We rent servo-driven conveyor and packing modules to factories. Their motors are refitted, knocked and hosed down every season.
We need a brushless AC servo motor with resolver feedback that suits our present gearboxes, drives and cables.

1. Quantity: 800 a year.
2. Rating: three-phase, 230 V, 8.1 A, 1.6 kW at 4,200 rpm, both ways; 3.6 Nm continuous. Peak 13.5 Nm for 1 s at the drive's limit of 27 A. No holding brake.
3. Gearbox: flange 114 mm square, locating bore 110 mm and 5 mm deep, four M8 threads on a 130 mm circle at the corners, screwed from the motor side. Its keyed hub, 40 mm deep, takes a 19 mm shaft end that reaches 50 mm beyond the mounting face, with a 6 mm key. Oil can reach the joint.
4. Shaft load: 600 N radially at the middle of the shaft end, with 200 N axially either way. Calculated bearing life at least 6,000 h at full speed.
5. Space: at most 245 mm behind the mounting face, and 80 mm from the shaft axis to the top of the connectors. Everything else stays within the 114 mm square.
6. Mass: at most 8 kg, as one fitter lifts it into place.
7. Cables: ours end in MIL-DTL-26482 bayonet plugs, shell 16 with 8 contacts for power and shell 14 with 19 for signals. The drive feeds a single-speed resolver with 4.25 V at 7 kHz, and trips when a 24 V, 10 mA circuit opens. The motor must open it before the winding is harmed.
8. Surroundings: 40 °C air, washdown, IP65 with the plugs on and the gearbox fitted.
9. Smoothness: cogging at most 0.1 Nm, since bottles stand loose on the belt.
10. Repair: a broken connector or resolver is changed in our workshop with hand tools, without soldering inside the motor or drawing the rotor.
11. Cost: works cost up to €480 each, with little money tied up in tooling.

---

**What the shaft must deliver and carry**

1. **Torque.** 1,600 W / 440 rad/s = 3.6 Nm. The gearbox is the buyer's, so the rotor shaft is the output.
2. **Bearing loads.** The 600 N acts 25 mm ahead of the mounting face. The bearing centres lie 14.5 and 152.7 mm behind it. The front bearing sees 600 × 177.7 / 138.2 = 772 N and the rear one 172 N.

**Getting four M8 heads past the body**

3. **A fluted body tube.** The mounting holes lie 46 mm from both centre lines.
   - A plain square tube would cover them.
   - A round tube 113 mm across clears them, but leaves a 6 mm wall at the rear joint, where a 101 mm bore lets the stator in. An M5 thread then has 0.5 mm on each side.
   - A 113 mm square with a flute in each corner gives room for both. A 13 mm screw head has 1 mm around it.
4. **Aluminium housing.** The tube weighs 1.4 kg. In iron it would add 2.3 kg and break the 8 kg limit.
5. **Extrusion and plate, no castings.** The cost aim allows little tooling. The tube and rear housing are cut from extruded sections, the flange from plate. Only the laminations, 80,000 of each kind a year, get hard stamping dies.

**3.6 Nm from a 50 mm stack**

6. **Eighteen slots, six poles, nine coils.** Each coil spans a full pole. A phase has 96 turns and a pole an estimated 0.89 mWb, so the linkage is 96 × 0.89 × 0.966 (for the magnets' stagger) = 82.5 mWb. Torque is 1.5 × 3 pole pairs × 0.0825 × 11.45 A peak = 4.25 Nm. Nine tooth coils would have shorter ends, but their winding factor of 0.866 gives 3.7 Nm with the same turns and flux, which leaves almost nothing for iron loss and friction.
7. **Voltage.** The same linkage gives 133 V between lines at 4,200 rpm, well below 230 V.
8. **Stator shrunk into the tube.** The stack is 100.18 mm in a 100 H7 bore. At the top of that tolerance it grips until (0.18 − 0.035) / (100 × 11.4e-6) = 127 K above 20 °C, or 147 °C. A 4 mm pin in an open keyway clocks it; the fit carries the torque.
9. **Insulation.** PET-based class F laminate lines the slots (0.25 mm), closes them (0.35 mm) and parts the overlapping end turns (0.25 mm).
10. **Two rows of magnets, 10° apart.** Cogging repeats every 20°, so half a slot pitch sets the rows against each other. Skewed slots would do the same, but would twist every liner and coil. One rotor lamination serves both rows: its keyway lies 5° off a pole, and the rear pack is turned over.
11. **Glass wrap.** At full speed a magnet pulls with 0.015 kg × 0.026 m × 440² = 75 N. That puts about 6 MPa into the 0.5 mm wrap, which leaves 0.5 mm to the stator.

**Holding the shaft under a side load**

12. **Front bearing 6205, fixed both ways.** A wave spring preloads both bearings with 250 N, more than the 200 N thrust, so the rotor never crosses its play. With an outward pull the front bearing takes 450 N axially. P = 0.56 × 772 + 1.65 × 450 = 1,175 N, and (14,800 / 1,175)³ million turns is about 7,900 h. A 6204 gives about 6,000 h by the same sum, with no margin, and only a 0.5 mm step behind the 19 mm shaft end.
13. **Rear bearing 6203, floating.** It carries 172 N and the spring's 250 N, so it outlasts the front one. An O-ring in its pocket stops the outer ring creeping.
14. **Shaft in C45.** Bending at the 19 mm shoulder is 600 N × 22.5 mm / 673 mm³ = 20 MPa. Torsion at 13.5 Nm adds 10 MPa of shear. Even tripled for the notches at shoulder, keyway and circlip groove, the bending stays far below the 250 MPa or so that C45 stands in reversed bending.
15. **Seals.** A 25 × 42 × 7 FKM lip seal sits flush in the pilot with its spring toward the gearbox, against oil. O-rings seal both tube joints and the cover, inside the screw holes; gaskets seal the connectors.

**Wires that a fitter can unplug**

16. **Resolver behind the rear bearing.** With the cover off, it comes out at the back while the rotor stays in place. Three clamps hold its stator. With clamps alone, a new one would need phasing, with a 4 A supply and a reading of its signal. So its zero is preset, and a 3 mm pin in the bearing wall and a key on the shaft set its angle. The resolver's own zero may be 0.5° out, the magnets 0.5°, the pins 0.3°, the keys 0.3°, and the holes and keyways 0.4°. That makes 2°, or 6° electrical with three pole pairs, and costs 1 − cos 6° = 0.5% of the torque.
17. **Plugs inside.** The stator's leads end in two sockets in the bearing wall; the resolver has its own. The receptacles come wired, with latching plugs and a screwed earth lug. Nine ties hold the stator's leads off the shaft.
18. **Overheating.** Three 145 °C switches in series, one on each phase, open the trip circuit.

**Making**

- Body tube: own extrusion, sawn, bored in one chucking. The bores step up toward the rear: 98, 100, 101 mm.
- Rear housing: thick fluted extrusion, turned and milled. Spigot, bearing pocket and resolver pilot are finished in one chucking.
- Front flange: milled from plate, then turned.
- Rear cover and bearing cap: flat, laser-cut.
- Shaft: turned, seal land hardened, seats ground; 2 mm run-outs at the ground shoulders.
- Laminations: stamped and seam-welded.
- Insulation: cut on steel-rule dies, folded hot.
- Balance plates, resolver clamps and retainer: turned from bar.
- Coils and rotor wrap: wound in the works.
- Bought: bearings, seals, spring, magnets, resolver, connectors, switches, keys, pins and screws.

**Assembly and service**

1. Weld the stator stack, insulate, wind, tie the leads and impregnate.
2. Set the pin. Heat the tube to 160 °C, which opens it 0.15 mm over the stack, and drop the stator in from the rear.
3. Fit balance plates and packs on the shaft; glue and wrap the magnets, then balance. Press on the rear bearing.
4. Clamp the front bearing in the flange, press the rotor through and fit its circlip through the seal bore.
5. Press the resolver's pin into the rear housing, add the wave spring, shim and O-rings, snap the stator's sockets into it and screw it on.
6. Feed in the rotor, guided at both ends against the magnets' pull.
7. Fit the resolver over its key and pin, then receptacles, earth lug and plugs.
8. Fit cover, shaft seal, output key and labels.

For a broken connector, take off the cover, unplug, undo the receptacle and, for power, the earth lug. For a broken resolver, take off the cover, unplug it, undo its clamps and retainer, and slide the new one over key and pin.

**Check against the brief**

- Quantity, 800 a year: the processes suit it.
- Continuous rating: 4.25 Nm calculated against 3.6; to be tested hot.
- Peak: 14.2 Nm at 27 A before saturation against 13.5; to be tested with the resolver 2° out, the worst that pins, keys and magnets leave. The 5% between them has to cover saturation, iron loss and friction, so the field at 27 A must be calculated before release; if it falls short, the stack has to grow longer.
- Gearbox fit: met; the 110 mm pilot is 3.5 mm high for the 5 mm deep bore, 9 mm holes take the M8 screws, and the full 19 mm diameter runs 45 mm from the shaft's tip, against the hub's 40 mm. M8 washers, 16 mm across, do not fit in the flutes.
- Bearing life: met, about 7,900 h at the front bearing.
- Space: met, 218.4 mm behind the face over the cover screws, and 70.5 mm up to the connectors. The widest other piece is the 114 mm flange.
- Mass: estimated at 6.8 to 7.2 kg; to be weighed.
- Cables and resolver supply: shells, contact counts and the resolver's 4.25 V at 7 kHz match. Which contact carries what, and whether the cables' plugs have sockets for these pins, must be asked of the buyer. Trip before harm: to be tested.
- 40 °C air and IP65: to be tested.
- Washdown: missed. The cover, housing and flange screws are only blackened and would rust; they have to become stainless.
- Protection from burns: missed. The housing may reach about 85 °C, hence the warning label. A brief touch burns at that heat, so before release the module must also get a fixed, open-meshed guard wherever hands can reach the motor. The motor fills its 114 mm square, so the guard has to stand on the module. Where hands reach, where the guard is fixed and how much air it lets through have to be worked out with the buyer. The model doesn't have it.
- Cogging: to be tested.
- Repair: met. The two outer connectors and the resolver are changed with hand tools, and the pin and the preset zero spare a new resolver its phasing.
- Cost: not costed; parts and labour have to be priced against the €480 before release. Extruded and plate housings, flat sheet parts and hard stamping dies for the laminations alone serve it.

Weak spots accepted: only 1.3 mm of wall stands between the tube's front M5 threads and the flutes, so those screws are tightened to 4 Nm and no more. That still gives 4 Nm / (0.2 × 5 mm) = 4 kN each. The connectors stand 14 mm above the housing and will take knocks. The overlapping coils take up 24 mm of length at each end of the stack.

design.py (build123d, millimetres) builds the pieces and their assembly, and ends with product, the parts list, where each made piece names the folder of its shop programs. Its other words: bodies: what moves as one, the first standing still; joins: how the copies of a body hold; joints: a tree, each at 0 in the pose drawn; flexible: thin and springy; cables: drawn only; order: each copy with the way it comes from, and how far; show: about six seconds of the product at work; stands: false if it is held, hung or bolted down; mounted: what a wall, door or bench holds; in_place: wound, tied or threaded where it sits; yearly: how many are made in a year; spec: the ratings, loads, sizes and flows of such a product; drives: what moves each axis; tools: tool points with their payload. Part 1 of 2:

FILE: design.py
"""Brushless three-phase servo motor, 114 mm frame: 230 V, 8.1 A, 1.6 kW, 4200 rpm, with resolver."""
import math

from build123d import *

# Pieces that stand on the motor's axis are drawn along their own Z, which points to the rear; their Y points up.

# ---- Frame
FRAME = 114
AXIS_HEIGHT = FRAME / 2
LEAD = 0.5  # lead-in chamfer of bores, spigots and journals
EDGE = 0.3  # broken edge
BODY_FLATS = 113
FLUTE, FLUTE_ROOT = 38.3, 8  # the flute's walls from the axis; its root radius
DIE_RADIUS, REAR_CORNER = 0.4, 1  # least corner of the extrusions; the rear housing's long edges are rounder
GROOVES, GROOVE_W = (21.5, 29), 1.4  # from the middle of each face
GROOVE_DEPTH = 1.5
SPIGOT_L, SPIGOT_WALL, SPIGOT_PLAY = 7, 5, 0.06  # H7/f6
CORD, GLAND_AT, GLAND_W, GLAND_DEPTH = 2, 2, 2.65, 1.5  # O-rings, squeezed 25%, and their grooves
RING_LEAD = 0.75  # opens a bore wider than its O-ring
DOWEL_D, DOWEL_L, FRONT_DOWEL, REAR_DOWEL = 4, 10, (-30, -47), (30, -47)  # clock the end shields
DOWEL_SEAT, DOWEL_DRILL, DOWEL_FREE, DOWEL_DEPTH = 3.98, 3.8, 4.2, 6
PITCH = {2.5: 0.45, 3: 0.5, 4: 0.7, 5: 0.8}
CLEARANCE = {3: 3.4, 4: 4.5, 5: 5.5}
POINT = 1 / math.tan(math.radians(59))  # height of a drill's point over its radius

# ---- Bearings and shaft seal
FRONT_BEARING = (25, 33.6, 52, 15)  # 6205: bore, inner ring, outside, width
REAR_BEARING = (17, 24.4, 40, 12)  # 6203
FRONT_BEARING_X = 7
SEAL_D, SEAL_W = 42, 7  # DIN 3760 A 25 x 42 x 7
CAP_T, CAP_CIRCLE, CAP_THREAD = 3.04, 62, 10.5  # four M4 draw the cap onto the front bearing's outer ring
CAP_NIP = 0.2  # the ring stands so far out of its seat, and is clamped even at its least width of 14.88
SHAFT_CLIP_T, SHAFT_GROOVE_D, SHAFT_GROOVE_W = 1.2, 23.9, 1.3  # DIN 471 - 25
SHIM_T, SPRING_ROOM, SPRING_SQUEEZE = 0.5, 2, 0.3  # 250 N of preload on both bearings, more than the rated thrust
POCKET_CORD, POCKET_GLAND_AT, POCKET_GLAND_W = 1.5, 1.5, 2  # an O-ring keeps shim and spring in their pocket, and the rear ring from creeping
POCKET_GLAND_D = REAR_BEARING[2] + 2 * 0.8 * POCKET_CORD  # squeezed 20%

# ---- Front flange: pilot 110 j6 and four 9 mm holes on a 130 circle, as IEC 60072 F130
FLANGE_T, FLANGE_CORNER = 12.7, 5
PILOT_D, PILOT_H, PILOT_ROOT = 110, 3.5, 0.5
MOUNT_CIRCLE, MOUNT_D = 130, 9
FLANGE_SCREW_AT = (-34.5, 50)  # one of a pinwheel of four
COUNTERBORE_D, FLANGE_COUNTERBORE = 9.5, 5.5
FRONT_HUB_D, FRONT_RECESS_FLOOR = 72, 9
FRONT_HUB_END = FRONT_BEARING_X + FRONT_BEARING[3] - CAP_NIP
FRONT_THROAT_D, FRONT_RELIEF_D, FRONT_RELIEF = 36, 46, 1.5
FRONT_SEAT_D = FRONT_BEARING[2] + 0.01  # H7

# ---- Body tube
TUBE_L = 140
TUBE_END = FLANGE_T + TUBE_L
FRONT_REGISTER, STATOR_SEAT, REAR_REGISTER = 98, 100, 101  # three steps, bored from the rear
TUBE_THREAD = 14.5
STOP_RELIEF_W = 1.3  # lets the first lamination lie flat on its shoulder
REAR_SCREW_AT = (48, 29)  # mirrored both ways

# ---- Stator: 18 slots, 6 poles, star
SHEET_T, SHEETS = 0.5, 100
STACK_X, STACK_L = 58, SHEET_T * SHEETS
STACK_MIDDLE = STACK_X + STACK_L / 2
SHRINK = 0.18  # the tube goes on at 160 C; at the top of its H7 it grips up to 147 C, and holds over 200 Nm at 120 C
STATOR_D, STATOR_BORE = STATOR_SEAT + SHRINK, 57
SLOTS, POLES = 18, 6
SLOT_PITCH = 360 / SLOTS
TOOTH_W, SLOT_MOUTH, SLOT_TOP, SLOT_BOTTOM = 5.4, 2.5, 29.4, 43.5
SLOT_CENTRE = (SLOT_BOTTOM + TOOTH_W / 2) / (1 + math.sin(math.radians(SLOT_PITCH / 2)))  # of its round bottom
SLOT_ROUND = SLOT_BOTTOM - SLOT_CENTRE
PUNCH_RADIUS = 0.25
SEAMS, SEAM_R, SEAM_DEPTH = 6, 2, 1  # grooves for the stack's weld seams
STATOR_PIN_L, STATOR_PIN_X = 8, STACK_X + STACK_L - 3  # stands at the seat's mouth, and clocks the stack as it slides in
NOTCH_W, NOTCH_FLOOR = DOWEL_D + 0.2, 48.2  # the pin's keyway, open through the whole stack
FILM_T, FILM_PLAY, CUFF = 0.25, 0.02, 2.5  # slot liner, and how far it stands out of the stack
LINER_TOP, LINED = SLOT_TOP + 0.6, FILM_PLAY + FILM_T
WEDGE_CENTRE, WEDGE_T, WEDGE_LAP = 31.5, 0.35, 2.5  # its round back lies on the tooth tips; its legs lap the liner's
COIL_SPAN, COIL_STEP = 3 * SLOT_PITCH, 2 * SLOT_PITCH
END_INNER_R, END_LAYER, END_T = 34.5, 7.65, 7.3  # end turns: inner layer, step to the outer one, thickness
END_OUTER_R = END_INNER_R + END_LAYER
END_FROM, END_TO, END_ROUND = 10, 24, 3  # from the stack's face
TAPE_T = 0.4
SEPARATOR_LAP = 2.5  # a phase separator stands so far beyond the end turns, on both edges
HOOK_ANGLE, HOOK_LIP, HOOK_FLAT = 120, 1.5, 0.3  # it wraps the nose of each coil, and ends 5 or more past the place where the coils part
PHASE_STARTS = (0, 40, 80)  # U, V, W: the first coil of each; the next two follow at 120 degrees
SWITCH_COILS, SWITCH_LEAD, SWITCH_L = (200, 240, 280), 16, 16  # a thermal switch on a rear end turn of W, of U and of V, so many degrees past its nose
SPLICE_TURN, SPLICE_L, CAN_T = 48, 10, 3.6  # star point; thickness of splice and switches
WINDING_END = STACK_X + STACK_L + END_TO
LINK_H, PHASE_H, THERMAL_H = 8.5, 12, 16  # the leads' layers behind the end turns, clear of the separators
TIE_W, TIE_ROOM, TIE_CORNER = 1.5, 12, 2  # a tie round the middle of each rear end turn keeps the leads off the shaft

# ---- Rotor: two rows of magnets, half a slot pitch apart; north and south alternate, with a north pole over the keyways
CORE_D, CORE_BORE = 48, 28
RIB_W, RIB_H = 3, 1
STAGGER = SLOT_PITCH / 2
MAGNET_D, MAGNET_ARC, MAGNET_L, GLUE_LINE = 55, 52, 24.8, 0.05
WRAP_T = 0.5  # leaves 0.5 to the stator, and laps both balance plates
PLATE_T, PLATE_HOLES, PLATE_HOLE_D, PLATE_CIRCLE = 5, 12, 4, 44  # the holes take the balancing putty

# ---- Rear housing and cover
REAR_L = 60.5
REAR_END = TUBE_END + REAR_L
REAR_HUB_D, REAR_THROAT_D, POCKET_LEAD = 52, 30, 1
REAR_SEAT_D = REAR_BEARING[2] + 0.02  # G6: the ring floats
REAR_BEARING_X = TUBE_END - REAR_BEARING[3] / 2
POCKET_FLOOR = REAR_BEARING[3] / 2 + SHIM_T + SPRING_ROOM
WALL_FRONT, WALL_BACK, CAVITY_D = 7, 13, 92  # bearing wall and the room behind it
REAR_COUNTERBORE = 21
EARTH_AT, LUG_T, LUG_L, EARTH_WASHER_T = (0, -38), 0.8, 15, 0.5
COVER_T, COVER_LIP = 3.04, 0.2
COVER_GLAND_D = FRONT_REGISTER - 2 * GLAND_DEPTH  # inside all screw holes; takes the same O-ring as the flange
COVER_SCREW_AT, COVER_THREAD = (20, 50.5), 9  # one of a pinwheel of four

# ---- Resolver, size 21, single speed: its zero is where its rotor's keyway points at its header
RESOLVER_D, RESOLVER_L, RESOLVER_BORE, RESOLVER_GAP = 52.37, 26, 35.5, 0.35
RESOLVER_GROOVE = (4.5, 5, 50)  # from the mounting end, width, root
HEADER_L = 12  # its socket, which ends flush with the back
RESOLVER_SEAT_D, RESOLVER_SINK = 52.4, 2
ZERO_PIN_D, ZERO_PIN_L, ZERO_PIN_OUT, ZERO_PIN_R = 3, 8, 3, 23  # stands below the axis in a notch in the resolver's end, and sets its angle
ZERO_PIN_SEAT, ZERO_PIN_DRILL, ZERO_NOTCH_W = 2.98, 2.8, 3.05
RESOLVER_X = TUBE_END + WALL_BACK - RESOLVER_SINK
SLEEVE_D, SLEEVE_L, SLEEVE_BORE = 20, 30, 12.7
CLAMP_CIRCLE, CLAMP_TURNS, CLAMP_D, CLAMP_LIP_D, CLAMP_LIP_T = 60, (90, 210, 330), 7, 9.6, 2
CLAMP_H = RESOLVER_GROOVE[0] - RESOLVER_SINK - 0.2  # short, so that the lip bears first and the clamp rocks onto its heel
RETAINER_T, RETAINER_NOSE, RETAINER_NOSE_D = 3, 1.5, 12.6

# ---- Shaft: end 19 j6 as IEC 60072, for a 19 H7 hub, with a DIN 6885 key 6 x 6
SHAFT_D, SHAFT_OUT = 19, 50
SHOULDER_X, SHOULDER_R = -2.5, 2.5
CENTRE_D, CENTRE_DRILL, CENTRE_DEPTH = 4.8, 2, 5
KEY_W, KEYWAY_DEPTH, KEY_L, KEY_TURN = 6, 3.5, 40, -70
KEY_TIGHT, KEY_PLAY, HUB_KEYWAY = 0.02, 0.05, 2.8  # P9 in the shaft, a sliding fit in the hubs
TAIL_KEY_W, TAIL_KEYWAY_DEPTH, TAIL_KEY_L, SLEEVE_KEYWAY = 3, 1.8, 12, 1.4  # DIN 6885 3 x 3: ties the resolver's rotor to the magnets
TAIL_KEY_X = RESOLVER_X + 4
SEAL_LAND_D = FRONT_BEARING[0] - 0.04  # the bearing slips over it
FRONT_JOURNAL_D, REAR_JOURNAL_D = FRONT_BEARING[0] + 0.01, REAR_BEARING[0] + 0.01  # k5
COLLAR_D, CORE_SEAT_D, NECK_D, SPACER_D = 32, CORE_BORE + 0.05, 22, 16.5
TAIL_D, TAIL_THREAD, TAIL_CENTRE_D = SLEEVE_BORE - 0.02, 13, 6.5
RELIEF_W, RELIEF_DEPTH = 2, 0.3  # run-outs for the grinding wheel
JOURNAL_END = FRONT_BEARING_X + FRONT_BEARING[3]
CORE_SEAT_X, CORE_SEAT_END = STACK_X - PLATE_T, STACK_X + STACK_L + PLATE_T + 1
SPACER_X = REAR_BEARING_X + REAR_BEARING[3] + LEAD
TAIL_END = RESOLVER_X + SLEEVE_L - RETAINER_NOSE - 0.5

# ---- Receptacles: MIL-DTL-26482 box mount, shell 16 for power and shell 14 for feedback
RECEPTACLE_X = 180
POWER = dict(y=-22.5, base=31, screws=24.6, barrel=25.4, back=23.8, port=24.2, pin=1.6, cup=2.6)
FEEDBACK = dict(y=16, base=28.6, screws=23, barrel=22.2, back=20.6, port=21, pin=1, cup=1.8)
BASE_T, BASE_HOLE, BASE_CORNER = 2.3, 3.05, 2.4
BARREL_TOP, BARREL_WALL, INSERT_FACE, PIN_TIP = 13.2, 1.6, 3.5, 11.5
BACK_L, CUP_END = 8, 12  # below the base
STUD_D, STUD_OUT, STUD_Z = 2, 1.2, 10.3
SHELL_KEYWAYS = {180: 3.2, 105: 1.6, 255: 1.6, 35: 1.6, 325: 1.6}  # angle: width
POWER_PIN_R, FEEDBACK_PIN_PITCH = 6, 3.3
LOCK_WASHER_T = 0.6
GASKET_T, GASKET_SET = 1, 0.8  # free, and squeezed by four screws at 0.4 Nm
PORT_FLOOR, PORT_THREAD = 28, 6  # above the axis; depth of the screws' threads
RECEPTACLE_Z = AXIS_HEIGHT + BODY_FLATS / 2 + GASKET_SET

# ---- Inner connectors: the stator's leads end in two sockets in the bearing wall, the resolver has its own, and the receptacles' leads end in plugs
POWER_WAYS = dict(r=36, turn=180, pitch=4.2, grid=(2, 2))  # place; contacts outward and round the axis
THERMAL_WAYS = dict(r=36, turn=40, pitch=3, grid=(2, 1))
RESOLVER_WAYS = dict(r=30, turn=0, pitch=3, grid=(2, 3))
SOCKET_L, SOCKET_OUT, SHROUD = 24, 12, 1.2  # length, how far it stands behind the wall, and its own wall
MATED, PLUG_TAIL, PLUG_PLAY = 9, 10, 0.1  # a plug's length inside and outside its socket
LATCH_W, LATCH_T, LATCH_ROOM, LATCH_AT, LATCH_L, BARB = 3, 0.8, 1.8, 2, 3, 0.6  # the latch runs in a channel, which keys the plug
PANEL_T, PANEL_CORNER, PANEL_PLAY = 2, 2.1, 0.1  # the wall is thinned to a panel round each cut-out
COLLAR_OUT, STOP_OUT, STOP_T = 1.3, 2.6, 1.5  # a socket's collar fills the cut-out, between its stop and its two ears

# ---- Leads
POWER_WIRE, SLEEVED_WIRE, SIGNAL_WIRE = 2.2, 2, 1
POWER_RISER, FEEDBACK_RISER = (205, -33, 14), (208, 28.5, 12)  # x, across and up from the axis: the short, stiff leads rise here, clear of the shaft and the clamps' screws

LABEL_AT, LABEL_SIDE, LABEL_T = (26.5, 47.5), 20, 0.1
RATING_LABEL = (70, 32)


# ---- Patterns and shared sketches
def polar(r, angle):
    return r * math.cos(math.radians(angle)), r * math.sin(math.radians(angle))


def pinwheel(x, y):
    return [(x, y), (-y, x), (-x, -y), (y, -x)]


def mirrored(x, y):
    return [(x, y), (-x, y), (-x, -y), (x, -y)]


MOUNT_HOLES = pinwheel(*polar(MOUNT_CIRCLE / 2, 45))
FLANGE_SCREWS = pinwheel(*FLANGE_SCREW_AT)
REAR_SCREWS = mirrored(*REAR_SCREW_AT)
COVER_SCREWS = pinwheel(*COVER_SCREW_AT)
CAP_SCREWS = pinwheel(*polar(CAP_CIRCLE / 2, 45))
CLAMPS = [polar(CLAMP_CIRCLE / 2, turn) for turn in CLAMP_TURNS]
POWER_PINS = [polar(POWER_PIN_R, 180 + 360 / 7 * k) for k in range(7)] + [(0, 0)]
FEEDBACK_PINS = [(FEEDBACK_PIN_PITCH * math.sqrt(3) / 2 * row, FEEDBACK_PIN_PITCH * (k - (4 - abs(row)) / 2)) for row in range(-2, 3) for k in range(5 - abs(row))]


def base_screws(shell):
    """A receptacle's four screws, along and across the motor."""
    return [(RECEPTACLE_X + x, shell["y"] + y) for x, y in mirrored(shell["screws"] / 2, shell["screws"] / 2)]


def body_corners(lip=0.0, grooved=False, corner=DIE_RADIUS):
    """Corners (x, y, radius) of the fluted section, anticlockwise; lip makes it larger all round."""
    flat, flute = BODY_FLATS / 2 + lip, FLUTE + lip
    side = [(flat, -flute, corner)]
    for y in sorted(way * g for g in GROOVES for way in (-1, 1)) if grooved else []:
        floor, near, far = flat - GROOVE_DEPTH, y - GROOVE_W / 2, y + GROOVE_W / 2
        side += [(flat, near, DIE_RADIUS), (floor, near, DIE_RADIUS), (floor, far, DIE_RADIUS), (flat, far, DIE_RADIUS)]
    side += [(flat, flute, corner), (flute, flute, FLUTE_ROOT - lip)]
    return [(*pinwheel(x, y)[k], r) for k in range(4) for x, y, r in side]


def connector_place(ways):
    """In a connector's own axes X points outward, and its latch lies toward +Y."""
    return Rot(0, 0, ways["turn"]) * Pos(ways["r"], 0)


def contact_field(ways):
    """Half its size, outward and round the axis."""
    return [count * ways["pitch"] / 2 for count in ways["grid"]]


def socket_corners(ways, out, aside, radius):
    """Corners of a socket's outline, made larger by out and aside; anticlockwise."""
    a, b = contact_field(ways)
    return [(x, y + LATCH_ROOM / 2, radius) for x, y in mirrored(a + SHROUD + out, b + LATCH_ROOM / 2 + SHROUD + aside)]


def panel_openings(ways):
    """A socket's cut-out through the bearing wall, and the pocket before it: corners, and the z of the floor."""
    return [(socket_corners(ways, COLLAR_OUT + PANEL_PLAY, PANEL_PLAY, PANEL_CORNER), WALL_BACK),
            (socket_corners(ways, STOP_OUT + EDGE, 1, PANEL_CORNER), WALL_BACK - PANEL_T)]


def rounded(corners):
    """A sketch through corners (x, y, radius)."""
    with BuildSketch() as sketch:
        Polygon(*[c[:2] for c in corners], align=None)
        for radius in {c[2] for c in corners if c[2]}:
            spots = [Vector(c[:2]) for c in corners if c[2] == radius]
            fillet([v for v in sketch.vertices() if any((Vector(v) - s).length < 1e-6 for s in spots)], radius)
    return sketch.sketch


def section(points):
    """Half section (radius, z) of a round piece, to be revolved about Z."""
    return Plane.XZ * rounded([(*p, 0)[:3] for p in points])


def drilled(d, depth, mouth_d=0.0, mouth_depth=0.0):
    """A blind hole into -Z that ends in the drill's point; its first part may be wider (tapped or reamed)."""
    wide = mouth_d or d
    points = [(0, 0), (wide / 2 + EDGE, 0), (wide / 2, -EDGE)]
    points += [(wide / 2, -mouth_depth), (d / 2, -mouth_depth)] if mouth_d else []
    with BuildPart() as hole:
        revolve(section(points + [(d / 2, -depth), (0, -depth - POINT * d / 2)]), Axis.Z)
    return hole.part


def tap_drill(d, thread):
    """Diameter and depth of the drill for a blind thread of that length."""
    return round(d - PITCH[d], 2), thread + 3 * PITCH[d]


def tapped(d, thread):
    return drilled(*tap_drill(d, thread), d, thread)


def from_front(z, spots):
    """Places for holes that go in from a face that looks forward."""
    return [Location((x, y, z), (180, 0, 0)) for x, y in spots]


def from_rear(z, spots):
    return [Location((x, y, z)) for x, y in spots]


def spigot(register, root, way):
    """Half section of a spigot with its O-ring groove, from its root at z outward along way."""
    r, floor = (register - SPIGOT_PLAY) / 2, register / 2 - GLAND_DEPTH
    steps = [(r, 0), (r, GLAND_AT), (floor, GLAND_AT), (floor, GLAND_AT + GLAND_W), (r, GLAND_AT + GLAND_W), (r, SPIGOT_L - 2 * LEAD), (r - LEAD, SPIGOT_L)]
    return [(radius, root + way * z) for radius, z in steps]


# ---- Housing
def make_front_flange():
    seat, inside = FRONT_SEAT_D / 2, FRONT_REGISTER / 2 - SPIGOT_WALL
    seal_floor, relief = SEAL_W - PILOT_H, FRONT_BEARING_X - FRONT_RELIEF
    with BuildPart() as flange:
        with BuildSketch():
            RectangleRounded(FRAME, FRAME, FLANGE_CORNER)
        extrude(amount=FLANGE_T)
        chamfer(flange.edges().group_by(Axis.Z)[0] + flange.edges().group_by(Axis.Z)[-1], EDGE)
        # pilot
        revolve(section([(0, 0), (0, -PILOT_H), (PILOT_D / 2 - LEAD, -PILOT_H), (PILOT_D / 2, LEAD - PILOT_H),
                         (PILOT_D / 2, 0, PILOT_ROOT), (PILOT_D / 2 + 2 * PILOT_ROOT, 0), (PILOT_D / 2, PILOT_ROOT)]), Axis.Z)
        # spigot and bearing hub
        revolve(section([(0, FLANGE_T), *spigot(FRONT_REGISTER, FLANGE_T, 1), (FRONT_HUB_D / 2, FLANGE_T + SPIGOT_L),
                         (FRONT_HUB_D / 2, FRONT_HUB_END - LEAD), (FRONT_HUB_D / 2 - LEAD, FRONT_HUB_END), (0, FRONT_HUB_END)]), Axis.Z)
        with BuildSketch(Plane.XY.offset(FRONT_RECESS_FLOOR)):
            Circle(inside)
            Circle(FRONT_HUB_D / 2, mode=Mode.SUBTRACT)
        extrude(amount=FRONT_HUB_END, mode=Mode.SUBTRACT)
        # seal bore, throat and bearing seat
        revolve(section([(0, -PILOT_H), (SEAL_D / 2 + EDGE, -PILOT_H), (SEAL_D / 2, EDGE - PILOT_H), (SEAL_D / 2, seal_floor),
                         (FRONT_THROAT_D / 2, seal_floor), (FRONT_THROAT_D / 2, relief), (FRONT_RELIEF_D / 2, relief),
                         (FRONT_RELIEF_D / 2, FRONT_BEARING_X), (seat, FRONT_BEARING_X),
                         (seat, FRONT_HUB_END - LEAD), (seat + LEAD, FRONT_HUB_END), (0, FRONT_HUB_END)]), Axis.Z, mode=Mode.SUBTRACT)
        with Locations(from_rear(FRONT_HUB_END, CAP_SCREWS)):
            add(tapped(4, CAP_THREAD), mode=Mode.SUBTRACT)
        with Locations(from_front(0, MOUNT_HOLES)):
            CounterSinkHole(MOUNT_D / 2, MOUNT_D / 2 + EDGE, FLANGE_T, 90)
        with Locations(from_front(0, FLANGE_SCREWS)):
            CounterBoreHole(CLEARANCE[5] / 2, COUNTERBORE_D / 2, FLANGE_COUNTERBORE, FLANGE_T)
        with Locations(from_rear(FLANGE_T, [FRONT_DOWEL])):
            add(drilled(DOWEL_FREE, DOWEL_DEPTH), mode=Mode.SUBTRACT)
    return flange.part


def make_bearing_cap():
    with BuildPart() as cap:
        add(make_ring(FRONT_RELIEF_D, FRONT_HUB_D, CAP_T))
        with Locations(from_rear(CAP_T, CAP_SCREWS)):
            Hole(CLEARANCE[4] / 2)
    return cap.part


def tube_bore():
    """Half section of the tube's bore, from the front: register, stator seat, register."""
    stop = STACK_X - FLANGE_T
    front, seat, rear = FRONT_REGISTER / 2, STATOR_SEAT / 2, REAR_REGISTER / 2
    return [(front + RING_LEAD, 0), (front, 2 * RING_LEAD), (front, stop), (seat, stop), (seat, stop + STACK_L + 2 * LEAD),
            (rear, stop + STACK_L + 4 * LEAD), (rear, TUBE_L - 2 * RING_LEAD), (rear + RING_LEAD, TUBE_L)]


def make_body_tube():
    dowel_hole = drilled(DOWEL_DRILL, DOWEL_DEPTH + 1, DOWEL_SEAT, DOWEL_DEPTH)
    with BuildPart() as tube:
        extrude(rounded(body_corners(grooved=True)), TUBE_L)
        revolve(section([(0, 0), *tube_bore(), (0, TUBE_L)]), Axis.Z, mode=Mode.SUBTRACT)
        with Locations((0, 0, STACK_X - FLANGE_T)):
            Cylinder(STATOR_SEAT / 2 + RELIEF_DEPTH, STOP_RELIEF_W, align=(Align.CENTER, Align.CENTER, Align.MIN), mode=Mode.SUBTRACT)
        with Locations(from_front(0, FLANGE_SCREWS) + from_rear(TUBE_L, REAR_SCREWS)):
            add(tapped(5, TUBE_THREAD), mode=Mode.SUBTRACT)
        with Locations(from_front(0, [FRONT_DOWEL]) + from_rear(TUBE_L, [REAR_DOWEL])):
            add(dowel_hole, mode=Mode.SUBTRACT)
        # reamed hole in the underside for the stator's pin
        with Locations(Location((0, -BODY_FLATS / 2, STATOR_PIN_X - FLANGE_T), (90, 0, 0))):
            CounterSinkHole(DOWEL_SEAT / 2, DOWEL_SEAT / 2 + EDGE, BODY_FLATS / 2 - NOTCH_FLOOR, 90)
    return tube.part


def make_rear_housing():
    seat, resolver_floor, top = REAR_SEAT_D / 2, WALL_BACK - RESOLVER_SINK, BODY_FLATS / 2
    with BuildPart() as housing:
        extrude(rounded(body_corners(corner=REAR_CORNER)), REAR_L)
        # spigot, and the recess round the bearing hub
        revolve(section([(0, 0), *spigot(REAR_REGISTER, 0, -1), (0, -SPIGOT_L)]), Axis.Z)
        with BuildSketch(Plane.XY.offset(-SPIGOT_L)):
            Circle(REAR_REGISTER / 2 - SPIGOT_WALL)
            Circle(REAR_HUB_D / 2, mode=Mode.SUBTRACT)
        extrude(amount=SPIGOT_L + WALL_FRONT, mode=Mode.SUBTRACT)
        # bearing pocket, resolver pilot and wiring room
        revolve(section([(0, -SPIGOT_L), (seat + LEAD, -SPIGOT_L), (seat, POCKET_LEAD - SPIGOT_L), (seat, POCKET_FLOOR), (REAR_THROAT_D / 2, POCKET_FLOOR),
                         (REAR_THROAT_D / 2, resolver_floor), (RESOLVER_SEAT_D / 2, resolver_floor), (RESOLVER_SEAT_D / 2, WALL_BACK - EDGE),
                         (RESOLVER_SEAT_D / 2 + EDGE, WALL_BACK), (CAVITY_D / 2, WALL_BACK, 1), (CAVITY_D / 2, REAR_L - LEAD),
                         (CAVITY_D / 2 + LEAD, REAR_L), (0, REAR_L)]), Axis.Z, mode=Mode.SUBTRACT)
        # grooves for the O-rings of the pocket and the cover
        with Locations((0, 0, POCKET_GLAND_AT)):
            Cylinder(POCKET_GLAND_D / 2, POCKET_GLAND_W, align=(Align.CENTER, Align.CENTER, Align.MIN), mode=Mode.SUBTRACT)
        with Locations((0, 0, REAR_L - GLAND_DEPTH)):
            add(make_ring(COVER_GLAND_D, COVER_GLAND_D + 2 * GLAND_W, GLAND_DEPTH), mode=Mode.SUBTRACT)
        # seats of the two sockets, and threads in the bearing wall
        for ways in (POWER_WAYS, THERMAL_WAYS):
            for corners, floor in panel_openings(ways):
                extrude(Pos(0, 0, WALL_FRONT) * connector_place(ways) * rounded(corners), floor - WALL_FRONT, mode=Mode.SUBTRACT)
        for d, spots in ((3, CLAMPS), (4, [EARTH_AT])):
            with Locations(from_rear(WALL_BACK, spots)):
                Hole(d / 2, WALL_BACK - WALL_FRONT)
        # reamed hole for the resolver's pin
        with Locations(from_rear(resolver_floor, [(0, -ZERO_PIN_R)])):
            add(drilled(ZERO_PIN_DRILL, ZERO_PIN_L - ZERO_PIN_OUT + 1, ZERO_PIN_SEAT, ZERO_PIN_L - ZERO_PIN_OUT), mode=Mode.SUBTRACT)
        with Locations(from_rear(REAR_L, REAR_SCREWS)):
            CounterBoreHole(CLEARANCE[5] / 2, COUNTERBORE_D / 2, REAR_COUNTERBORE, REAR_L)
        with Locations(from_rear(REAR_L, COVER_SCREWS)):
            add(tapped(4, COVER_THREAD), mode=Mode.SUBTRACT)
        with Locations(from_front(0, [REAR_DOWEL])):
            add(drilled(DOWEL_FREE, DOWEL_DEPTH), mode=Mode.SUBTRACT)
        # a port and four M2.5 for each receptacle
        for shell in (POWER, FEEDBACK):
            with Locations(Location((shell["y"], top, RECEPTACLE_X - TUBE_END), (-90, 0, 0))):
                CounterSinkHole(shell["port"] / 2, shell["port"] / 2 + EDGE, top - PORT_FLOOR, 90)
            with Locations([Location((y, top, x - TUBE_END), (-90, 0, 0)) for x, y in base_screws(shell)]):
                add(tapped(2.5, PORT_THREAD), mode=Mode.SUBTRACT)
    return housing.part


def make_rear_cover():
    with BuildPart() as cover:
        extrude(rounded(body_corners(COVER_LIP)), COVER_T)
        with Locations(from_rear(COVER_T, COVER_SCREWS)):
            Hole(CLEARANCE[4] / 2)
    return cover.part


# ---- Stator
def stator_blank():
    """The lamination's rim: grooves for the weld seams behind every third tooth, and the notch."""
    with BuildSketch() as blank:
        Circle(STATOR_D / 2)
        with PolarLocations(STATOR_SEAT / 2 + SEAM_R - SEAM_DEPTH, SEAMS, SLOT_PITCH / 2):
            Circle(SEAM_R, mode=Mode.SUBTRACT)
        with Locations((0, -NOTCH_FLOOR)):
            RectangleRounded(NOTCH_W, NOTCH_W, PUNCH_RADIUS, align=(Align.CENTER, Align.MAX), mode=Mode.SUBTRACT)
    return blank.sketch


def slot_leg(inset, top):
    """A slot's flank between parallel teeth, inset from the iron: its ends (u, v) at top and at the round bottom."""
    lean = math.radians(SLOT_PITCH / 2)
    du, dv = polar(SLOT_ROUND - inset, 90 + SLOT_PITCH / 2)
    return (top, dv - (SLOT_CENTRE + du - top) * math.tan(lean)), (SLOT_CENTRE + du, dv)


def slot_room(inset, top, top_radius):
    """The pear-shaped room of the slot on +X, from top outward."""
    (u0, v0), (u1, v1) = slot_leg(inset, top)
    with BuildSketch() as room:
        with BuildLine():
            Polyline((u1, v1), (u0, v0), (u0, -v0), (u1, -v1))
            ThreePointArc((u1, -v1), (SLOT_BOTTOM - inset, 0), (u1, v1))
        make_face()
        fillet(room.vertices().group_by(Axis.X)[0], top_radius)
    return room.sketch


def slot():
    """With its mouth into the bore."""
    with BuildSketch() as sketch:
        add(slot_room(0, SLOT_TOP, PUNCH_RADIUS))
        with Locations((SLOT_TOP, 0)):
            RectangleRounded(4, SLOT_MOUTH, PUNCH_RADIUS)
        fillet([v for v in sketch.vertices() if abs(v.X - SLOT_TOP) + abs(abs(v.Y) - SLOT_MOUTH / 2) < 1e-6], PUNCH_RADIUS)
    return sketch.sketch


def make_stator_lamination():
    with BuildPart() as sheet:
        with BuildSketch():
            add(stator_blank())
            Circle(STATOR_BORE / 2, mode=Mode.SUBTRACT)
            with PolarLocations(0, SLOTS):
                add(slot(), mode=Mode.SUBTRACT)
        extrude(amount=SHEET_T)
    return sheet.part


def make_slot_liner():
    with BuildPart() as liner:
        with BuildSketch():
            add(slot_room(FILM_PLAY, SLOT_TOP - 1, PUNCH_RADIUS))
            add(slot_room(LINED, SLOT_TOP - 1, PUNCH_RADIUS), mode=Mode.SUBTRACT)
            with Locations((LINER_TOP, 0)):
                Rectangle(SLOT_TOP, SLOT_TOP, align=(Align.MAX, Align.CENTER), mode=Mode.SUBTRACT)
        extrude(amount=STACK_L + 2 * CUFF)
    return liner.part


def wedge_leg(inset):
    """A face of the wedge, inset from the iron: the radius of its round back, and the leg's root and tip (u, v)."""
    radius = SLOT_ROUND - inset - (SLOT_CENTRE - WEDGE_CENTRE) * math.sin(math.radians(SLOT_PITCH / 2))
    root = Vector(WEDGE_CENTRE, 0) + polar(radius, 90 + SLOT_PITCH / 2)
    tip = root + polar(WEDGE_LAP, SLOT_PITCH / 2)
    return radius, (root.X, root.Y), (tip.X, tip.Y)


def make_slot_wedge():
    with BuildPart() as wedge:
        with BuildSketch():
            with BuildLine():
                faces = [wedge_leg(inset) for inset in (LINED, LINED + WEDGE_T)]
                for radius, (u, v), _ in faces:
                    ThreePointArc((u, v), (WEDGE_CENTRE - radius, 0), (u, -v))
                (_, *outer), (_, *inner) = faces
                for side in (1, -1):
                    Polyline([(u, side * v) for u, v in outer + inner[::-1]])
            make_face()
        extrude(amount=STACK_L + 2 * CUFF)
    return wedge.part


def coil_side():
    """The room that liner and wedge leave in the slot on +X."""
    radius, *leg = wedge_leg(LINED + WEDGE_T)
    flank = [*leg, slot_leg(LINED, SLOT_TOP)[1]]
    with BuildSketch() as room:
        with BuildLine():
            for side in (1, -1):
                Polyline([(u, side * v) for u, v in flank])
            for (u, v), end in ((flank[0], WEDGE_CENTRE - radius), (flank[-1], SLOT_BOTTOM - LINED)):
                ThreePointArc((u, v), (end, 0), (u, -v))
        make_face()
    return room.sketch


def end_turn():
    """A coil's end, seen along the axis: it starts in the outer layer and crosses to the inner one between its neighbours."""
    with BuildSketch() as band:
        with BuildLine() as path:
            outer = CenterArc((0, 0), END_OUTER_R, 0, SLOT_PITCH)
            middle = (Vector(polar(END_INNER_R, SLOT_PITCH)) + Vector(polar(END_OUTER_R, COIL_STEP))) / 2
            inner = CenterArc((0, 0), END_INNER_R, COIL_STEP, SLOT_PITCH)
            TangentArc(outer @ 1, middle, tangent=outer % 1)
            TangentArc(inner @ 0, middle, tangent=-(inner % 0))
            offset(amount=END_T / 2)
        make_face()
    return band.sketch


def make_coil():
    # two sides three slots apart and two end turns; the 32 turns are drawn as the room that they fill
    side = coil_side()
    neck = rounded([(x, y, 2) for x, y in ((-3.1, -4.5), (3.1, -4.5), (3.1, 4.5), (-3.1, 4.5))])
    with BuildPart() as coil:
        extrude(Plane.XY.offset(STACK_L / 2 + END_FROM) * end_turn(), END_TO - END_FROM)
        fillet(coil.edges().group_by(Axis.Z)[0] + coil.edges().group_by(Axis.Z)[-1], END_ROUND)
        for slot, layer, lean in ((0, END_OUTER_R, 3), (COIL_SPAN, END_INNER_R, -3)):
            foot = Rot(0, 0, slot) * side
            head = Rot(0, 0, slot + lean) * Pos(layer, 0, STACK_L / 2 + END_FROM - SEPARATOR_LAP) * neck
            extrude(foot, STACK_L / 2 + CUFF + 0.5)
            loft([Pos(0, 0, STACK_L / 2 + CUFF + 0.5) * foot, head], ruled=True)
            extrude(head, SEPARATOR_LAP + (END_TO - END_FROM) / 2)
        mirror(about=Plane.XY)
    return coil.part


def separator_bends():
    """Radius and angle of the film's middle: round the outer coil's nose, between the two layers, and round the inner coil's nose."""
    layers = END_INNER_R + END_LAYER / 2
    return [(END_LAYER / 2, -HOOK_ANGLE), (layers, SLOT_PITCH - 2 * math.degrees(HOOK_FLAT / layers)), (END_LAYER / 2, HOOK_ANGLE)]


def separator_path():
    """From the outer lip to the inner one."""
    outer, (radius, angle), inner = separator_bends()
    with BuildLine() as path:
        middle = CenterArc((0, 0), radius, (SLOT_PITCH - angle) / 2, angle)
        for end, way, (hook_r, hook_angle) in ((0, -1, outer), (1, 1, inner)):
            flat = Line(middle @ end, middle @ end + (middle % end) * way * HOOK_FLAT)
            hook = JernArc(flat @ 1, flat % 1, hook_r, way * hook_angle)
            Line(hook @ 1, hook @ 1 + (hook % 1) * HOOK_LIP)
    return path.wire()


def make_phase_separator():
    path = separator_path()
    with BuildPart() as separator:
        with BuildSketch(Plane(path @ 0, x_dir=(0, 0, 1), z_dir=path % 0)):
            Rectangle(END_TO - END_FROM + 2 * SEPARATOR_LAP, FILM_T)
        sweep(path=path)
    return separator.part


def make_ring(bore, outside, width):
    """Tape, wrap, shim and plain washer."""
    with BuildPart() as ring:
        with BuildSketch():
            Circle(outside / 2)
            Circle(bore / 2, mode=Mode.SUBTRACT)
        extrude(amount=width)
    return ring.part


def make_lead_tie():
    # round an end turn, from its underside at z = 0, and the leads behind it; without its knot
    height = END_TO - END_FROM + PHASE_H + POWER_WIRE / 2
    with BuildPart() as tie:
        with BuildSketch(Plane.XZ):
            with Locations((END_INNER_R + END_LAYER / 2, height / 2)):
                RectangleRounded(TIE_ROOM + 2 * TAPE_T, height + 2 * TAPE_T, TIE_CORNER + TAPE_T)
                RectangleRounded(TIE_ROOM, height, TIE_CORNER, mode=Mode.SUBTRACT)
        extrude(amount=TIE_W / 2, both=True)
    return tie.part


def make_thermal_switch():
    with BuildPart() as switch:
        Box(7, SWITCH_L, CAN_T, align=(Align.CENTER, Align.CENTER, Align.MIN))
        fillet(switch.edges().filter_by(Axis.Y), 1)
    return switch.part


def make_star_splice():
    with BuildPart() as splice:
        Box(6, SPLICE_L, CAN_T, align=(Align.CENTER, Align.CENTER, Align.MIN))
        fillet(splice.edges().filter_by(Axis.Y), 1.5)
    return splice.part


# ---- Rotor
def shaft_grooves():
    """Grooves (root diameter, from, width): the circlip's, and a run-out at each ground shoulder."""
    return [(SHAFT_GROOVE_D, FRONT_BEARING_X - SHAFT_GROOVE_W, SHAFT_GROOVE_W),
            *[(round(d, 1) - 2 * RELIEF_DEPTH, z, RELIEF_W) for d, z in ((FRONT_JOURNAL_D, JOURNAL_END - RELIEF_W), (CORE_BORE, CORE_SEAT_X), (REAR_JOURNAL_D, REAR_BEARING_X), (TAIL_D, RESOLVER_X))]]


def shaft_keyways():
    """Keyways in one line: radius of the seat, depth, width, middle and length. The first runs out at the tip."""
    return [(SHAFT_D / 2, KEYWAY_DEPTH, KEY_W - KEY_TIGHT, -SHAFT_OUT, 2 * KEY_L),
            (CORE_BORE / 2, KEYWAY_DEPTH, KEY_W - KEY_TIGHT, STACK_MIDDLE, STACK_L),
            (TAIL_D / 2, TAIL_KEYWAY_DEPTH, TAIL_KEY_W - KEY_TIGHT, TAIL_KEY_X + TAIL_KEY_L / 2, TAIL_KEY_L)]


def make_shaft():
    tip, cone = -SHAFT_OUT, (CENTRE_D - CENTRE_DRILL) / 2 / math.tan(math.radians(30))
    with BuildPart() as shaft:
        revolve(section([
            (0, tip), (SHAFT_D / 2 - LEAD, tip), (SHAFT_D / 2, tip + LEAD), (SHAFT_D / 2, SHOULDER_X, SHOULDER_R),
            (SEAL_LAND_D / 2 - EDGE, SHOULDER_X), (SEAL_LAND_D / 2, SHOULDER_X + EDGE), (SEAL_LAND_D / 2, FRONT_BEARING_X),
            (FRONT_JOURNAL_D / 2, FRONT_BEARING_X), (FRONT_JOURNAL_D / 2, JOURNAL_END),
            (COLLAR_D / 2 - EDGE, JOURNAL_END), (COLLAR_D / 2, JOURNAL_END + EDGE), (COLLAR_D / 2, CORE_SEAT_X),
            (CORE_SEAT_D / 2, CORE_SEAT_X), (CORE_SEAT_D / 2, CORE_SEAT_END - 2 * LEAD), (CORE_SEAT_D / 2 - LEAD, CORE_SEAT_END),
            (NECK_D / 2, CORE_SEAT_END, SHOULDER_R), (NECK_D / 2, REAR_BEARING_X),
            (REAR_JOURNAL_D / 2, REAR_BEARING_X), (REAR_JOURNAL_D / 2, SPACER_X - LEAD), (SPACER_D / 2, SPACER_X), (SPACER_D / 2, RESOLVER_X),
            (TAIL_D / 2, RESOLVER_X), (TAIL_D / 2, TAIL_END - LEAD), (TAIL_D / 2 - LEAD, TAIL_END), (0, TAIL_END)]), Axis.Z)
        for root, z, width in shaft_grooves():
            revolve(section([(root / 2, z), (COLLAR_D, z), (COLLAR_D, z + width), (root / 2, z + width)]), Axis.Z, mode=Mode.SUBTRACT)
        # centre hole in the tip
        revolve(section([(0, tip), (CENTRE_D / 2, tip), (CENTRE_DRILL / 2, tip + cone), (CENTRE_DRILL / 2, tip + CENTRE_DEPTH),
                         (0, tip + CENTRE_DEPTH + POINT * CENTRE_DRILL / 2)]), Axis.Z, mode=Mode.SUBTRACT)
        # M5 and centre in the tail
        with Locations((0, 0, TAIL_END)):
            add(tapped(5, TAIL_THREAD), mode=Mode.SUBTRACT)
            CounterSinkHole(5 / 2, TAIL_CENTRE_D / 2, TAIL_THREAD, 60)
        # keyways at the tip, and for the core and the resolver
        for r, depth, width, middle, length in shaft_keyways():
            with BuildSketch(Plane.YZ.offset(r - depth)):
                with Locations((0, middle)):
                    SlotOverall(length, width, rotation=90)
            extrude(amount=width, mode=Mode.SUBTRACT)
    return shaft.part


def make_key(length, width=KEY_W, square_end=False):
    """DIN 6885 key along Y from 0, on its underside."""
    with BuildPart() as key:
        with BuildSketch():
            with Locations((0, length / 2)):
                SlotOverall(length, width, rotation=90)
            if square_end:
                Rectangle(width, width, align=(Align.CENTER, Align.MIN))
        extrude(amount=width)
        chamfer(key.edges().group_by(Axis.Z)[0] + key.edges().group_by(Axis.Z)[-1], EDGE)
    return key.part


def rotor_blank():
    """The rotor lamination's rim: a rib between each two magnets, turned by half the stagger from the keyway."""
    with BuildSketch() as blank:
        Circle(CORE_D / 2)
        with PolarLocations(CORE_D / 2, POLES, (STAGGER + 360 / POLES) / 2):
            RectangleRounded(2 * RIB_H, RIB_W, PUNCH_RADIUS)
    return blank.sketch


def rotor_eye():
    with BuildSketch() as eye:
        Circle(CORE_BORE / 2)
        RectangleRounded(CORE_BORE / 2 + HUB_KEYWAY, KEY_W + KEY_PLAY, PUNCH_RADIUS, align=(Align.MIN, Align.CENTER))
    return eye.sketch


def make_rotor_lamination():
    with BuildPart() as sheet:
        with BuildSketch():
            add(rotor_blank())
            add(rotor_eye(), mode=Mode.SUBTRACT)
        extrude(amount=SHEET_T)
    return sheet.part


def make_magnet():
    inner, outer = CORE_D / 2 + GLUE_LINE, MAGNET_D / 2
    with BuildPart() as magnet:
        revolve(section([(inner, 0), (outer, 0), (outer, MAGNET_L), (inner, MAGNET_L)]), Axis.Z, MAGNET_ARC)
        chamfer(magnet.edges().filter_by(Axis.Z), EDGE)
    return magnet.part


def make_balance_plate():
    with BuildPart() as plate:
        with BuildSketch():
            Circle(MAGNET_D / 2)
            Circle(CORE_BORE / 2, mode=Mode.SUBTRACT)
        extrude(amount=PLATE_T)
        chamfer(plate.edges().filter_by(GeomType.CIRCLE), LEAD)
        with Locations((0, 0, PLATE_T)), PolarLocations(PLATE_CIRCLE / 2, PLATE_HOLES):
            Hole(PLATE_HOLE_D / 2)
    return plate.part


# ---- Bearings, clips and seals
def ball_track(bearing):
    """Radius of the pitch circle, and of a ball."""
    bore, _, outside, _ = bearing
    return (bore + outside) / 4, 0.15 * (outside - bore)


def make_inner_ring(bearing):
    (bore, shoulder, _, width), (track, ball) = bearing, ball_track(bearing)
    with BuildPart() as ring:
        add(make_ring(bore, shoulder, width))
        chamfer(ring.edges().filter_by(GeomType.CIRCLE).group_by(SortBy.RADIUS)[0], LEAD)
        with Locations((0, 0, width / 2)):
            Torus(track, ball + 0.01, mode=Mode.SUBTRACT)
    return ring.part


def make_outer_ring(bearing):
    # with both seals; the row of balls is drawn as a ring
    (_, shoulder, outside, width), (track, ball) = bearing, ball_track(bearing)
    with BuildPart() as ring:
        add(make_ring(4 * track - shoulder, outside, width))
        chamfer(ring.edges().filter_by(GeomType.CIRCLE).group_by(SortBy.RADIUS)[-1], EDGE)
        with Locations((0, 0, width / 2)):
            Torus(track, ball)
        with Locations((0, 0, EDGE), (0, 0, width - EDGE - 1)):
            add(make_ring(shoulder + 0.1, 4 * track - shoulder + 1, 1))
    return ring.part


def make_shaft_circlip(back=3, lug=4.4, eye=2):
    """DIN 471: widest at its back, with two lugs."""
    r = SHAFT_GROOVE_D / 2
    with BuildPart() as clip:
        with BuildSketch():
            with Locations((-back / 4, 0)):
                Circle(r + 0.75 * back)
            Circle(r, mode=Mode.SUBTRACT)
            with Locations([polar(r + lug * 0.55, side * math.degrees(lug / r)) for side in (1, -1)]):
                Circle(lug * 0.45)
                Circle(eye / 2, mode=Mode.SUBTRACT)
            Rectangle(SHAFT_GROOVE_D, lug * 1.1, align=(Align.MIN, Align.CENTER), mode=Mode.SUBTRACT)
        extrude(amount=SHAFT_CLIP_T)
    return clip.part


def make_wave_spring(bore=32.3, outside=39.6, thickness=0.7, waves=3, steps=12):
    # 140 N/mm; 3.8 high when free, but drawn only a little higher than its room
    rise = (SPRING_ROOM + SPRING_SQUEEZE - thickness) / 2
    strip = section([(bore / 2, 0), (outside / 2, 0), (outside / 2, thickness), (bore / 2, thickness)])
    with BuildPart() as wave:
        loft([Rot(0, 0, 360 / waves * k / steps) * Pos(0, 0, rise * (1 + math.sin(2 * math.pi * k / steps))) * strip for k in range(steps + 1)])
    with BuildPart() as spring:
        with PolarLocations(0, waves):
            add(wave.part)
    return spring.part


def make_shaft_seal():
    """Its open side, with the lip and garter spring, faces the gearbox."""
    rim, lip = SEAL_D / 2, SEAL_LAND_D / 2
    with BuildPart() as seal:
        revolve(section([(rim - 0.8, 0), (rim, 0), (rim, SEAL_W - LEAD), (rim - LEAD, SEAL_W), (lip + 1.8, SEAL_W), (lip + 1.2, 4.4), (lip - 0.2, 2.6),
                         (lip + 0.8, 1.3), (lip + 2.6, 1.3, 0.4), (lip + 2.6, 5.6, 0.5), (rim - 1, 5.6, 0.5)]), Axis.Z)
        with Locations((0, 0, 2.9)):
            Torus(lip + 2.6, 0.9)
    return seal.part


def make_o_ring(bore, cord=CORD):
    """As it lies on the floor of its groove."""
    with BuildPart() as ring:
        Torus((bore + cord) / 2, cord / 2)
    return ring.part


# ---- Inner connectors; their contacts are not drawn
def shroud(ways, length):
    """A socket's body, with its mouth at z = 0: the plug's room, the latch's channel and the window for its barb."""
    a, b = contact_field(ways)
    channel = LATCH_W + 4 * PLUG_PLAY
    with BuildPart() as body:
        extrude(rounded(socket_corners(ways, 0, 0, LEAD)), -length)
        Box(2 * a, 2 * b, 2 * MATED, mode=Mode.SUBTRACT)
        Box(channel, b + LATCH_ROOM, 2 * MATED, align=(Align.CENTER, Align.MIN, Align.CENTER), mode=Mode.SUBTRACT)
        with Locations((0, 0, -LATCH_AT)):
            Box(channel, b + LATCH_ROOM + SHROUD, LATCH_L + EDGE, align=(Align.CENTER, Align.MIN, Align.MAX), mode=Mode.SUBTRACT)
    return body.part

def make_socket(ways):
    """It is pushed through the panel from the front, until its ears spring out behind it."""
    side = contact_field(ways)[0] + SHROUD
    tip = side + COLLAR_OUT + PANEL_PLAY + BARB
    ear = [(side - EDGE, -LEAD), (side + EDGE, -LEAD), (tip, PANEL_PLAY - SOCKET_OUT), (tip - LATCH_T, PANEL_PLAY - SOCKET_OUT), (side - EDGE, -2)]
    with BuildPart() as socket:
        add(shroud(ways, SOCKET_L))
        extrude(Pos(0, 0, -SOCKET_OUT) * rounded(socket_corners(ways, COLLAR_OUT, 0, PANEL_CORNER)), -PANEL_T)
        extrude(Pos(0, 0, -SOCKET_OUT - PANEL_T) * rounded(socket_corners(ways, STOP_OUT, LEAD, PANEL_CORNER)), -STOP_T)
        with BuildSketch(Plane.XZ.offset(-LATCH_ROOM / 2)):
            Polygon(*ear[::-1], align=None)
            mirror(about=Plane.YZ)
        extrude(amount=LATCH_W / 2, both=True)
    return socket.part


def make_plug(ways):
    """Its shoulder lies on the socket's mouth, at z = 0."""
    a, b = [half - PLUG_PLAY / 2 for half in contact_field(ways)]
    back = b + LATCH_ROOM
    catch, tip = -LATCH_AT - PLUG_PLAY, -LATCH_AT - LATCH_L
    latch = [(b, PLUG_TAIL), (b, PLUG_TAIL - 2), (back - LATCH_T, PLUG_TAIL - 2), (back - LATCH_T, tip), (back - PLUG_PLAY, tip),
             (back + BARB, catch - LEAD), (back + BARB, catch), (back, catch), (back, PLUG_TAIL)]
    with BuildPart() as plug:
        Box(2 * a, 2 * b, MATED - EDGE, align=(Align.CENTER, Align.CENTER, Align.MAX))
        chamfer(plug.edges().group_by(Axis.Z)[0], LEAD)
        Box(2 * (a + SHROUD), 2 * b, PLUG_TAIL, align=(Align.CENTER, Align.CENTER, Align.MIN))
        with BuildSketch(Plane.YZ):
            Polygon(*latch, align=None)
        extrude(amount=LATCH_W / 2, both=True)
    return plug.part


# ---- Resolver
def make_resolver_stator():
    r, (at, width, root) = RESOLVER_D / 2, RESOLVER_GROOVE
    with BuildPart() as stator:
        revolve(section([(RESOLVER_BORE / 2, 0), (r - EDGE, 0), (r, EDGE), (r, at), (root / 2, at), (root / 2, at + width), (r, at + width),
                         (r, RESOLVER_L - EDGE), (r - EDGE, RESOLVER_L), (RESOLVER_BORE / 2, RESOLVER_L)]), Axis.Z)
        # notch for the pin, open at the rim
        with Locations((0, ZERO_PIN_D - ZERO_PIN_R, 0)):
            Box(ZERO_NOTCH_W, RESOLVER_D / 2, ZERO_PIN_OUT + EDGE, align=(Align.CENTER, Align.MAX, Align.MIN), mode=Mode.SUBTRACT)
        with Locations(Pos(0, 0, RESOLVER_L) * connector_place(RESOLVER_WAYS)):
            add(shroud(RESOLVER_WAYS, HEADER_L))
    return stator.part


def make_resolver_rotor():
    """A sleeve with the rotary transformer and the wound core."""
    bore, sleeve, core = SLEEVE_BORE / 2, SLEEVE_D / 2, RESOLVER_BORE / 2 - RESOLVER_GAP
    with BuildPart() as rotor:
        revolve(section([(bore + EDGE, 0), (sleeve, 0), (sleeve, 2), (core, 2), (core, 9), (core - 2, 9), (core - 2, 14), (core, 14), (core, 20),
                         (core - 2, 20), (core - 2, 24, 2), (sleeve, 24), (sleeve, SLEEVE_L), (bore + EDGE, SLEEVE_L), (bore, SLEEVE_L - EDGE), (bore, EDGE)]), Axis.Z)
        Box(bore + SLEEVE_KEYWAY, TAIL_KEY_W + KEY_PLAY, SLEEVE_L, align=(Align.MIN, Align.CENTER, Align.MIN), mode=Mode.SUBTRACT)
    return rotor.part


def make_resolver_clamp():
    with BuildPart() as clamp:
        revolve(section([(CLEARANCE[3] / 2, 0), (CLAMP_D / 2 - EDGE, 0), (CLAMP_D / 2, EDGE), (CLAMP_D / 2, CLAMP_H), (CLAMP_LIP_D / 2, CLAMP_H),
                         (CLAMP_LIP_D / 2, CLAMP_H + CLAMP_LIP_T), (CLEARANCE[3] / 2, CLAMP_H + CLAMP_LIP_T)]), Axis.Z)
    return clamp.part


def make_resolver_retainer():
    nose = RETAINER_NOSE_D / 2
    with BuildPart() as retainer:
        revolve(section([(CLEARANCE[5] / 2, -RETAINER_NOSE), (nose - EDGE, -RETAINER_NOSE), (nose, EDGE - RETAINER_NOSE), (nose, 0), (SLEEVE_D / 2, 0),
                         (SLEEVE_D / 2, RETAINER_T), (CLEARANCE[5] / 2, RETAINER_T)]), Axis.Z)
    return retainer.part


# ---- Receptacles and terminals
def receptacle_base(shell):
    with BuildSketch() as base:
        RectangleRounded(shell["base"], shell["base"], BASE_CORNER)
        with GridLocations(shell["screws"], shell["screws"], 2, 2):
            Circle(BASE_HOLE / 2, mode=Mode.SUBTRACT)
    return base.sketch


def make_receptacle(shell, pins):
    """Shell and insert, with five keyways and three bayonet studs."""
    barrel, back = shell["barrel"] / 2, shell["back"] / 2
    mouth = barrel - BARREL_WALL
    with BuildPart() as receptacle:
        extrude(receptacle_base(shell), BASE_T)
        revolve(section([(0, -BACK_L), (back - LEAD, -BACK_L), (back, LEAD - BACK_L), (back, 0), (barrel + LEAD, 0), (barrel + LEAD, BASE_T),
                         (barrel, BASE_T + LEAD), (barrel, BARREL_TOP, EDGE), (mouth, BARREL_TOP, EDGE), (mouth, INSERT_FACE), (0, INSERT_FACE)]), Axis.Z)
        with BuildSketch(Plane.XY.offset(INSERT_FACE)):
            for angle, width in SHELL_KEYWAYS.items():
                with PolarLocations(mouth, 1, angle):
                    Rectangle(BARREL_WALL, width)
        extrude(amount=BARREL_TOP, mode=Mode.SUBTRACT)
        with PolarLocations(barrel, 3), Locations(Location((-LEAD, 0, STUD_Z), (0, 90, 0))):
            Cylinder(STUD_D / 2, STUD_OUT + LEAD, align=(Align.CENTER, Align.CENTER, Align.MIN))
        with Locations(from_rear(INSERT_FACE, pins)):
            Hole(shell["cup"] / 2, INSERT_FACE + BACK_L)
    return receptacle.part


def make_contact(shell):
    """A pin with its solder cup."""
    pin, cup = shell["pin"] / 2, shell["cup"] / 2
    with BuildPart() as contact:
        revolve(section([(0, -CUP_END), (cup, -CUP_END), (cup, INSERT_FACE), (pin, INSERT_FACE), (pin, PIN_TIP, 0.8 * pin), (0, PIN_TIP)]), Axis.Z)
    return contact.part


def make_receptacle_gasket(shell):
    with BuildPart() as gasket:
        with BuildSketch():
            add(receptacle_base(shell))
            Circle(shell["port"] / 2, mode=Mode.SUBTRACT)
        extrude(amount=GASKET_T)
    return gasket.part


def make_earth_lug():
    with BuildPart() as lug:
        with BuildSketch():
            Circle(4)
            Rectangle(4, LUG_L, align=(Align.CENTER, Align.MIN))
            Circle(4.3 / 2, mode=Mode.SUBTRACT)
        extrude(amount=LUG_T)
        with BuildSketch(Plane.XZ.offset(-LUG_L)):
            with Locations((0, 2.1)):
                Circle(1.9)
        extrude(amount=7)
    return lug.part


def make_label():
    with BuildPart() as label:
        with BuildSketch() as film:
            RegularPolygon(LABEL_SIDE / math.sqrt(3), 3, rotation=90)
            fillet(film.vertices(), 1.2)
        extrude(amount=LABEL_T)
    return label.part


def make_rating_label():
    with BuildPart() as label:
        with BuildSketch():
            RectangleRounded(*RATING_LABEL, 2)
        extrude(amount=LABEL_T)
    return label.part


# ---- Fasteners
def make_screw(d, length, head, height, key, button=False):
    """Socket screw: its head stands on z = 0."""
    crown = [(head / 2, 0.15 * height), (0.45 * head, 0.4 * height), (0.7 * key, height)] if button else [(head / 2, 0.9 * height), (0.45 * head, height)]
    with BuildPart() as screw:
        revolve(section([(0, -length), (0.38 * d, -length), (d / 2, 0.12 * d - length), (d / 2, 0), (head / 2, 0), *crown, (0, height)]), Axis.Z)
        with BuildSketch(Plane.XY.offset(height)):
            RegularPolygon(key / 2, 6, major_radius=False)
        extrude(amount=-0.55 * height, mode=Mode.SUBTRACT)
    return screw.part


def make_lock_washer():
    with BuildPart() as washer:
        add(make_ring(2.6, 5.1, LOCK_WASHER_T))
        Box(3, 0.3, 2, align=(Align.MIN, Align.CENTER, Align.CENTER), mode=Mode.SUBTRACT)
    return washer.part


def make_dowel(length, d=DOWEL_D):
    with BuildPart() as dowel:
        Cylinder(d / 2, length, align=(Align.CENTER, Align.CENTER, Align.MIN))
        chamfer(dowel.edges().filter_by(GeomType.CIRCLE), 0.4)
    return dowel.part


# ---- Places
def on_axis(x, turn=0.0, spot=(0, 0)):
    """x behind the mounting face, at spot (across, up) from the axis, turned about its own Z."""
    return Plane(origin=(x, spot[0], AXIS_HEIGHT + spot[1]), x_dir=(0, 1, 0), z_dir=(1, 0, 0)).location * Rot(0, 0, turn)


OVER = Rot(180, 0, 0)
RADIAL = Plane.YZ.location  # Z outward, Y along the motor
SLOT_TURNS = [SLOT_PITCH * k for k in range(SLOTS)]
COIL_TURNS = SLOT_TURNS[::2]
SWITCH_TURNS = [turn + SWITCH_LEAD for turn in SWITCH_COILS]
END_TURNS_X = (STACK_X - END_TO, STACK_X + STACK_L + END_FROM)
# x and angle of the middle of each magnet of the two rows; the south ones lie a pole further on
NORTH_POLES = [(STACK_MIDDLE - way * STACK_L / 4, KEY_TURN + way * STAGGER / 2 + 720 / POLES * k) for way in (1, -1) for k in range(POLES // 2)]
SOUTH_POLES = [(x, turn + 360 / POLES) for x, turn in NORTH_POLES]
WALL_X = TUBE_END + WALL_BACK
SOCKET_X, HEADER_X = WALL_X + SOCKET_OUT, RESOLVER_X + RESOLVER_L  # the mouths
BASE_SCREWS = base_screws(POWER) + base_screws(FEEDBACK)

if __name__ == "__main__":
    stator_sheet, rotor_sheet, liner, wedge, coil = make_stator_lamination(), make_rotor_lamination(), make_slot_liner(), make_slot_wedge(), make_coil()
    separator, magnet, plate, clamp, dowel = make_phase_separator(), make_magnet(), make_balance_plate(), make_resolver_clamp(), make_dowel(DOWEL_L)
    tape = make_ring(2 * END_OUTER_R + END_T, 2 * (END_OUTER_R + TAPE_T) + END_T, END_TO - END_FROM - END_ROUND)
    power_pin, feedback_pin, lock_washer = make_contact(POWER), make_contact(FEEDBACK), make_lock_washer()
    flange_screw, rear_screw, cover_screw = make_screw(5, 20, 8.5, 5, 4), make_screw(5, 50, 8.5, 5, 4), make_screw(4, 10, 7.6, 2.2, 2.5, button=True)
    clamp_screw, base_screw = make_screw(3, 10, 5.5, 3, 2.5), make_screw(2.5, 8, 4.5, 2.5, 2)
    o_ring = make_o_ring(COVER_GLAND_D)
    cap_screw, switch, tie = make_screw(4, 12, 7, 4, 3), make_thermal_switch(), make_lead_tie()
    gasket_z = RECEPTACLE_Z - (GASKET_SET + GASKET_T) / 2
    assembly = Compound(children=[
        on_axis(FLANGE_T) * make_body_tube(),  # Body tube-1
        on_axis(0) * make_front_flange(),  # Front flange-1
        on_axis(TUBE_END) * make_rear_housing(),  # Rear housing-1
        on_axis(REAR_END) * make_rear_cover(),  # Rear cover-1
        *[on_axis(x, 0, spot) * dowel for x, spot in ((FLANGE_T + DOWEL_DEPTH - DOWEL_L, FRONT_DOWEL), (TUBE_END - DOWEL_DEPTH, REAR_DOWEL))],  # Dowel
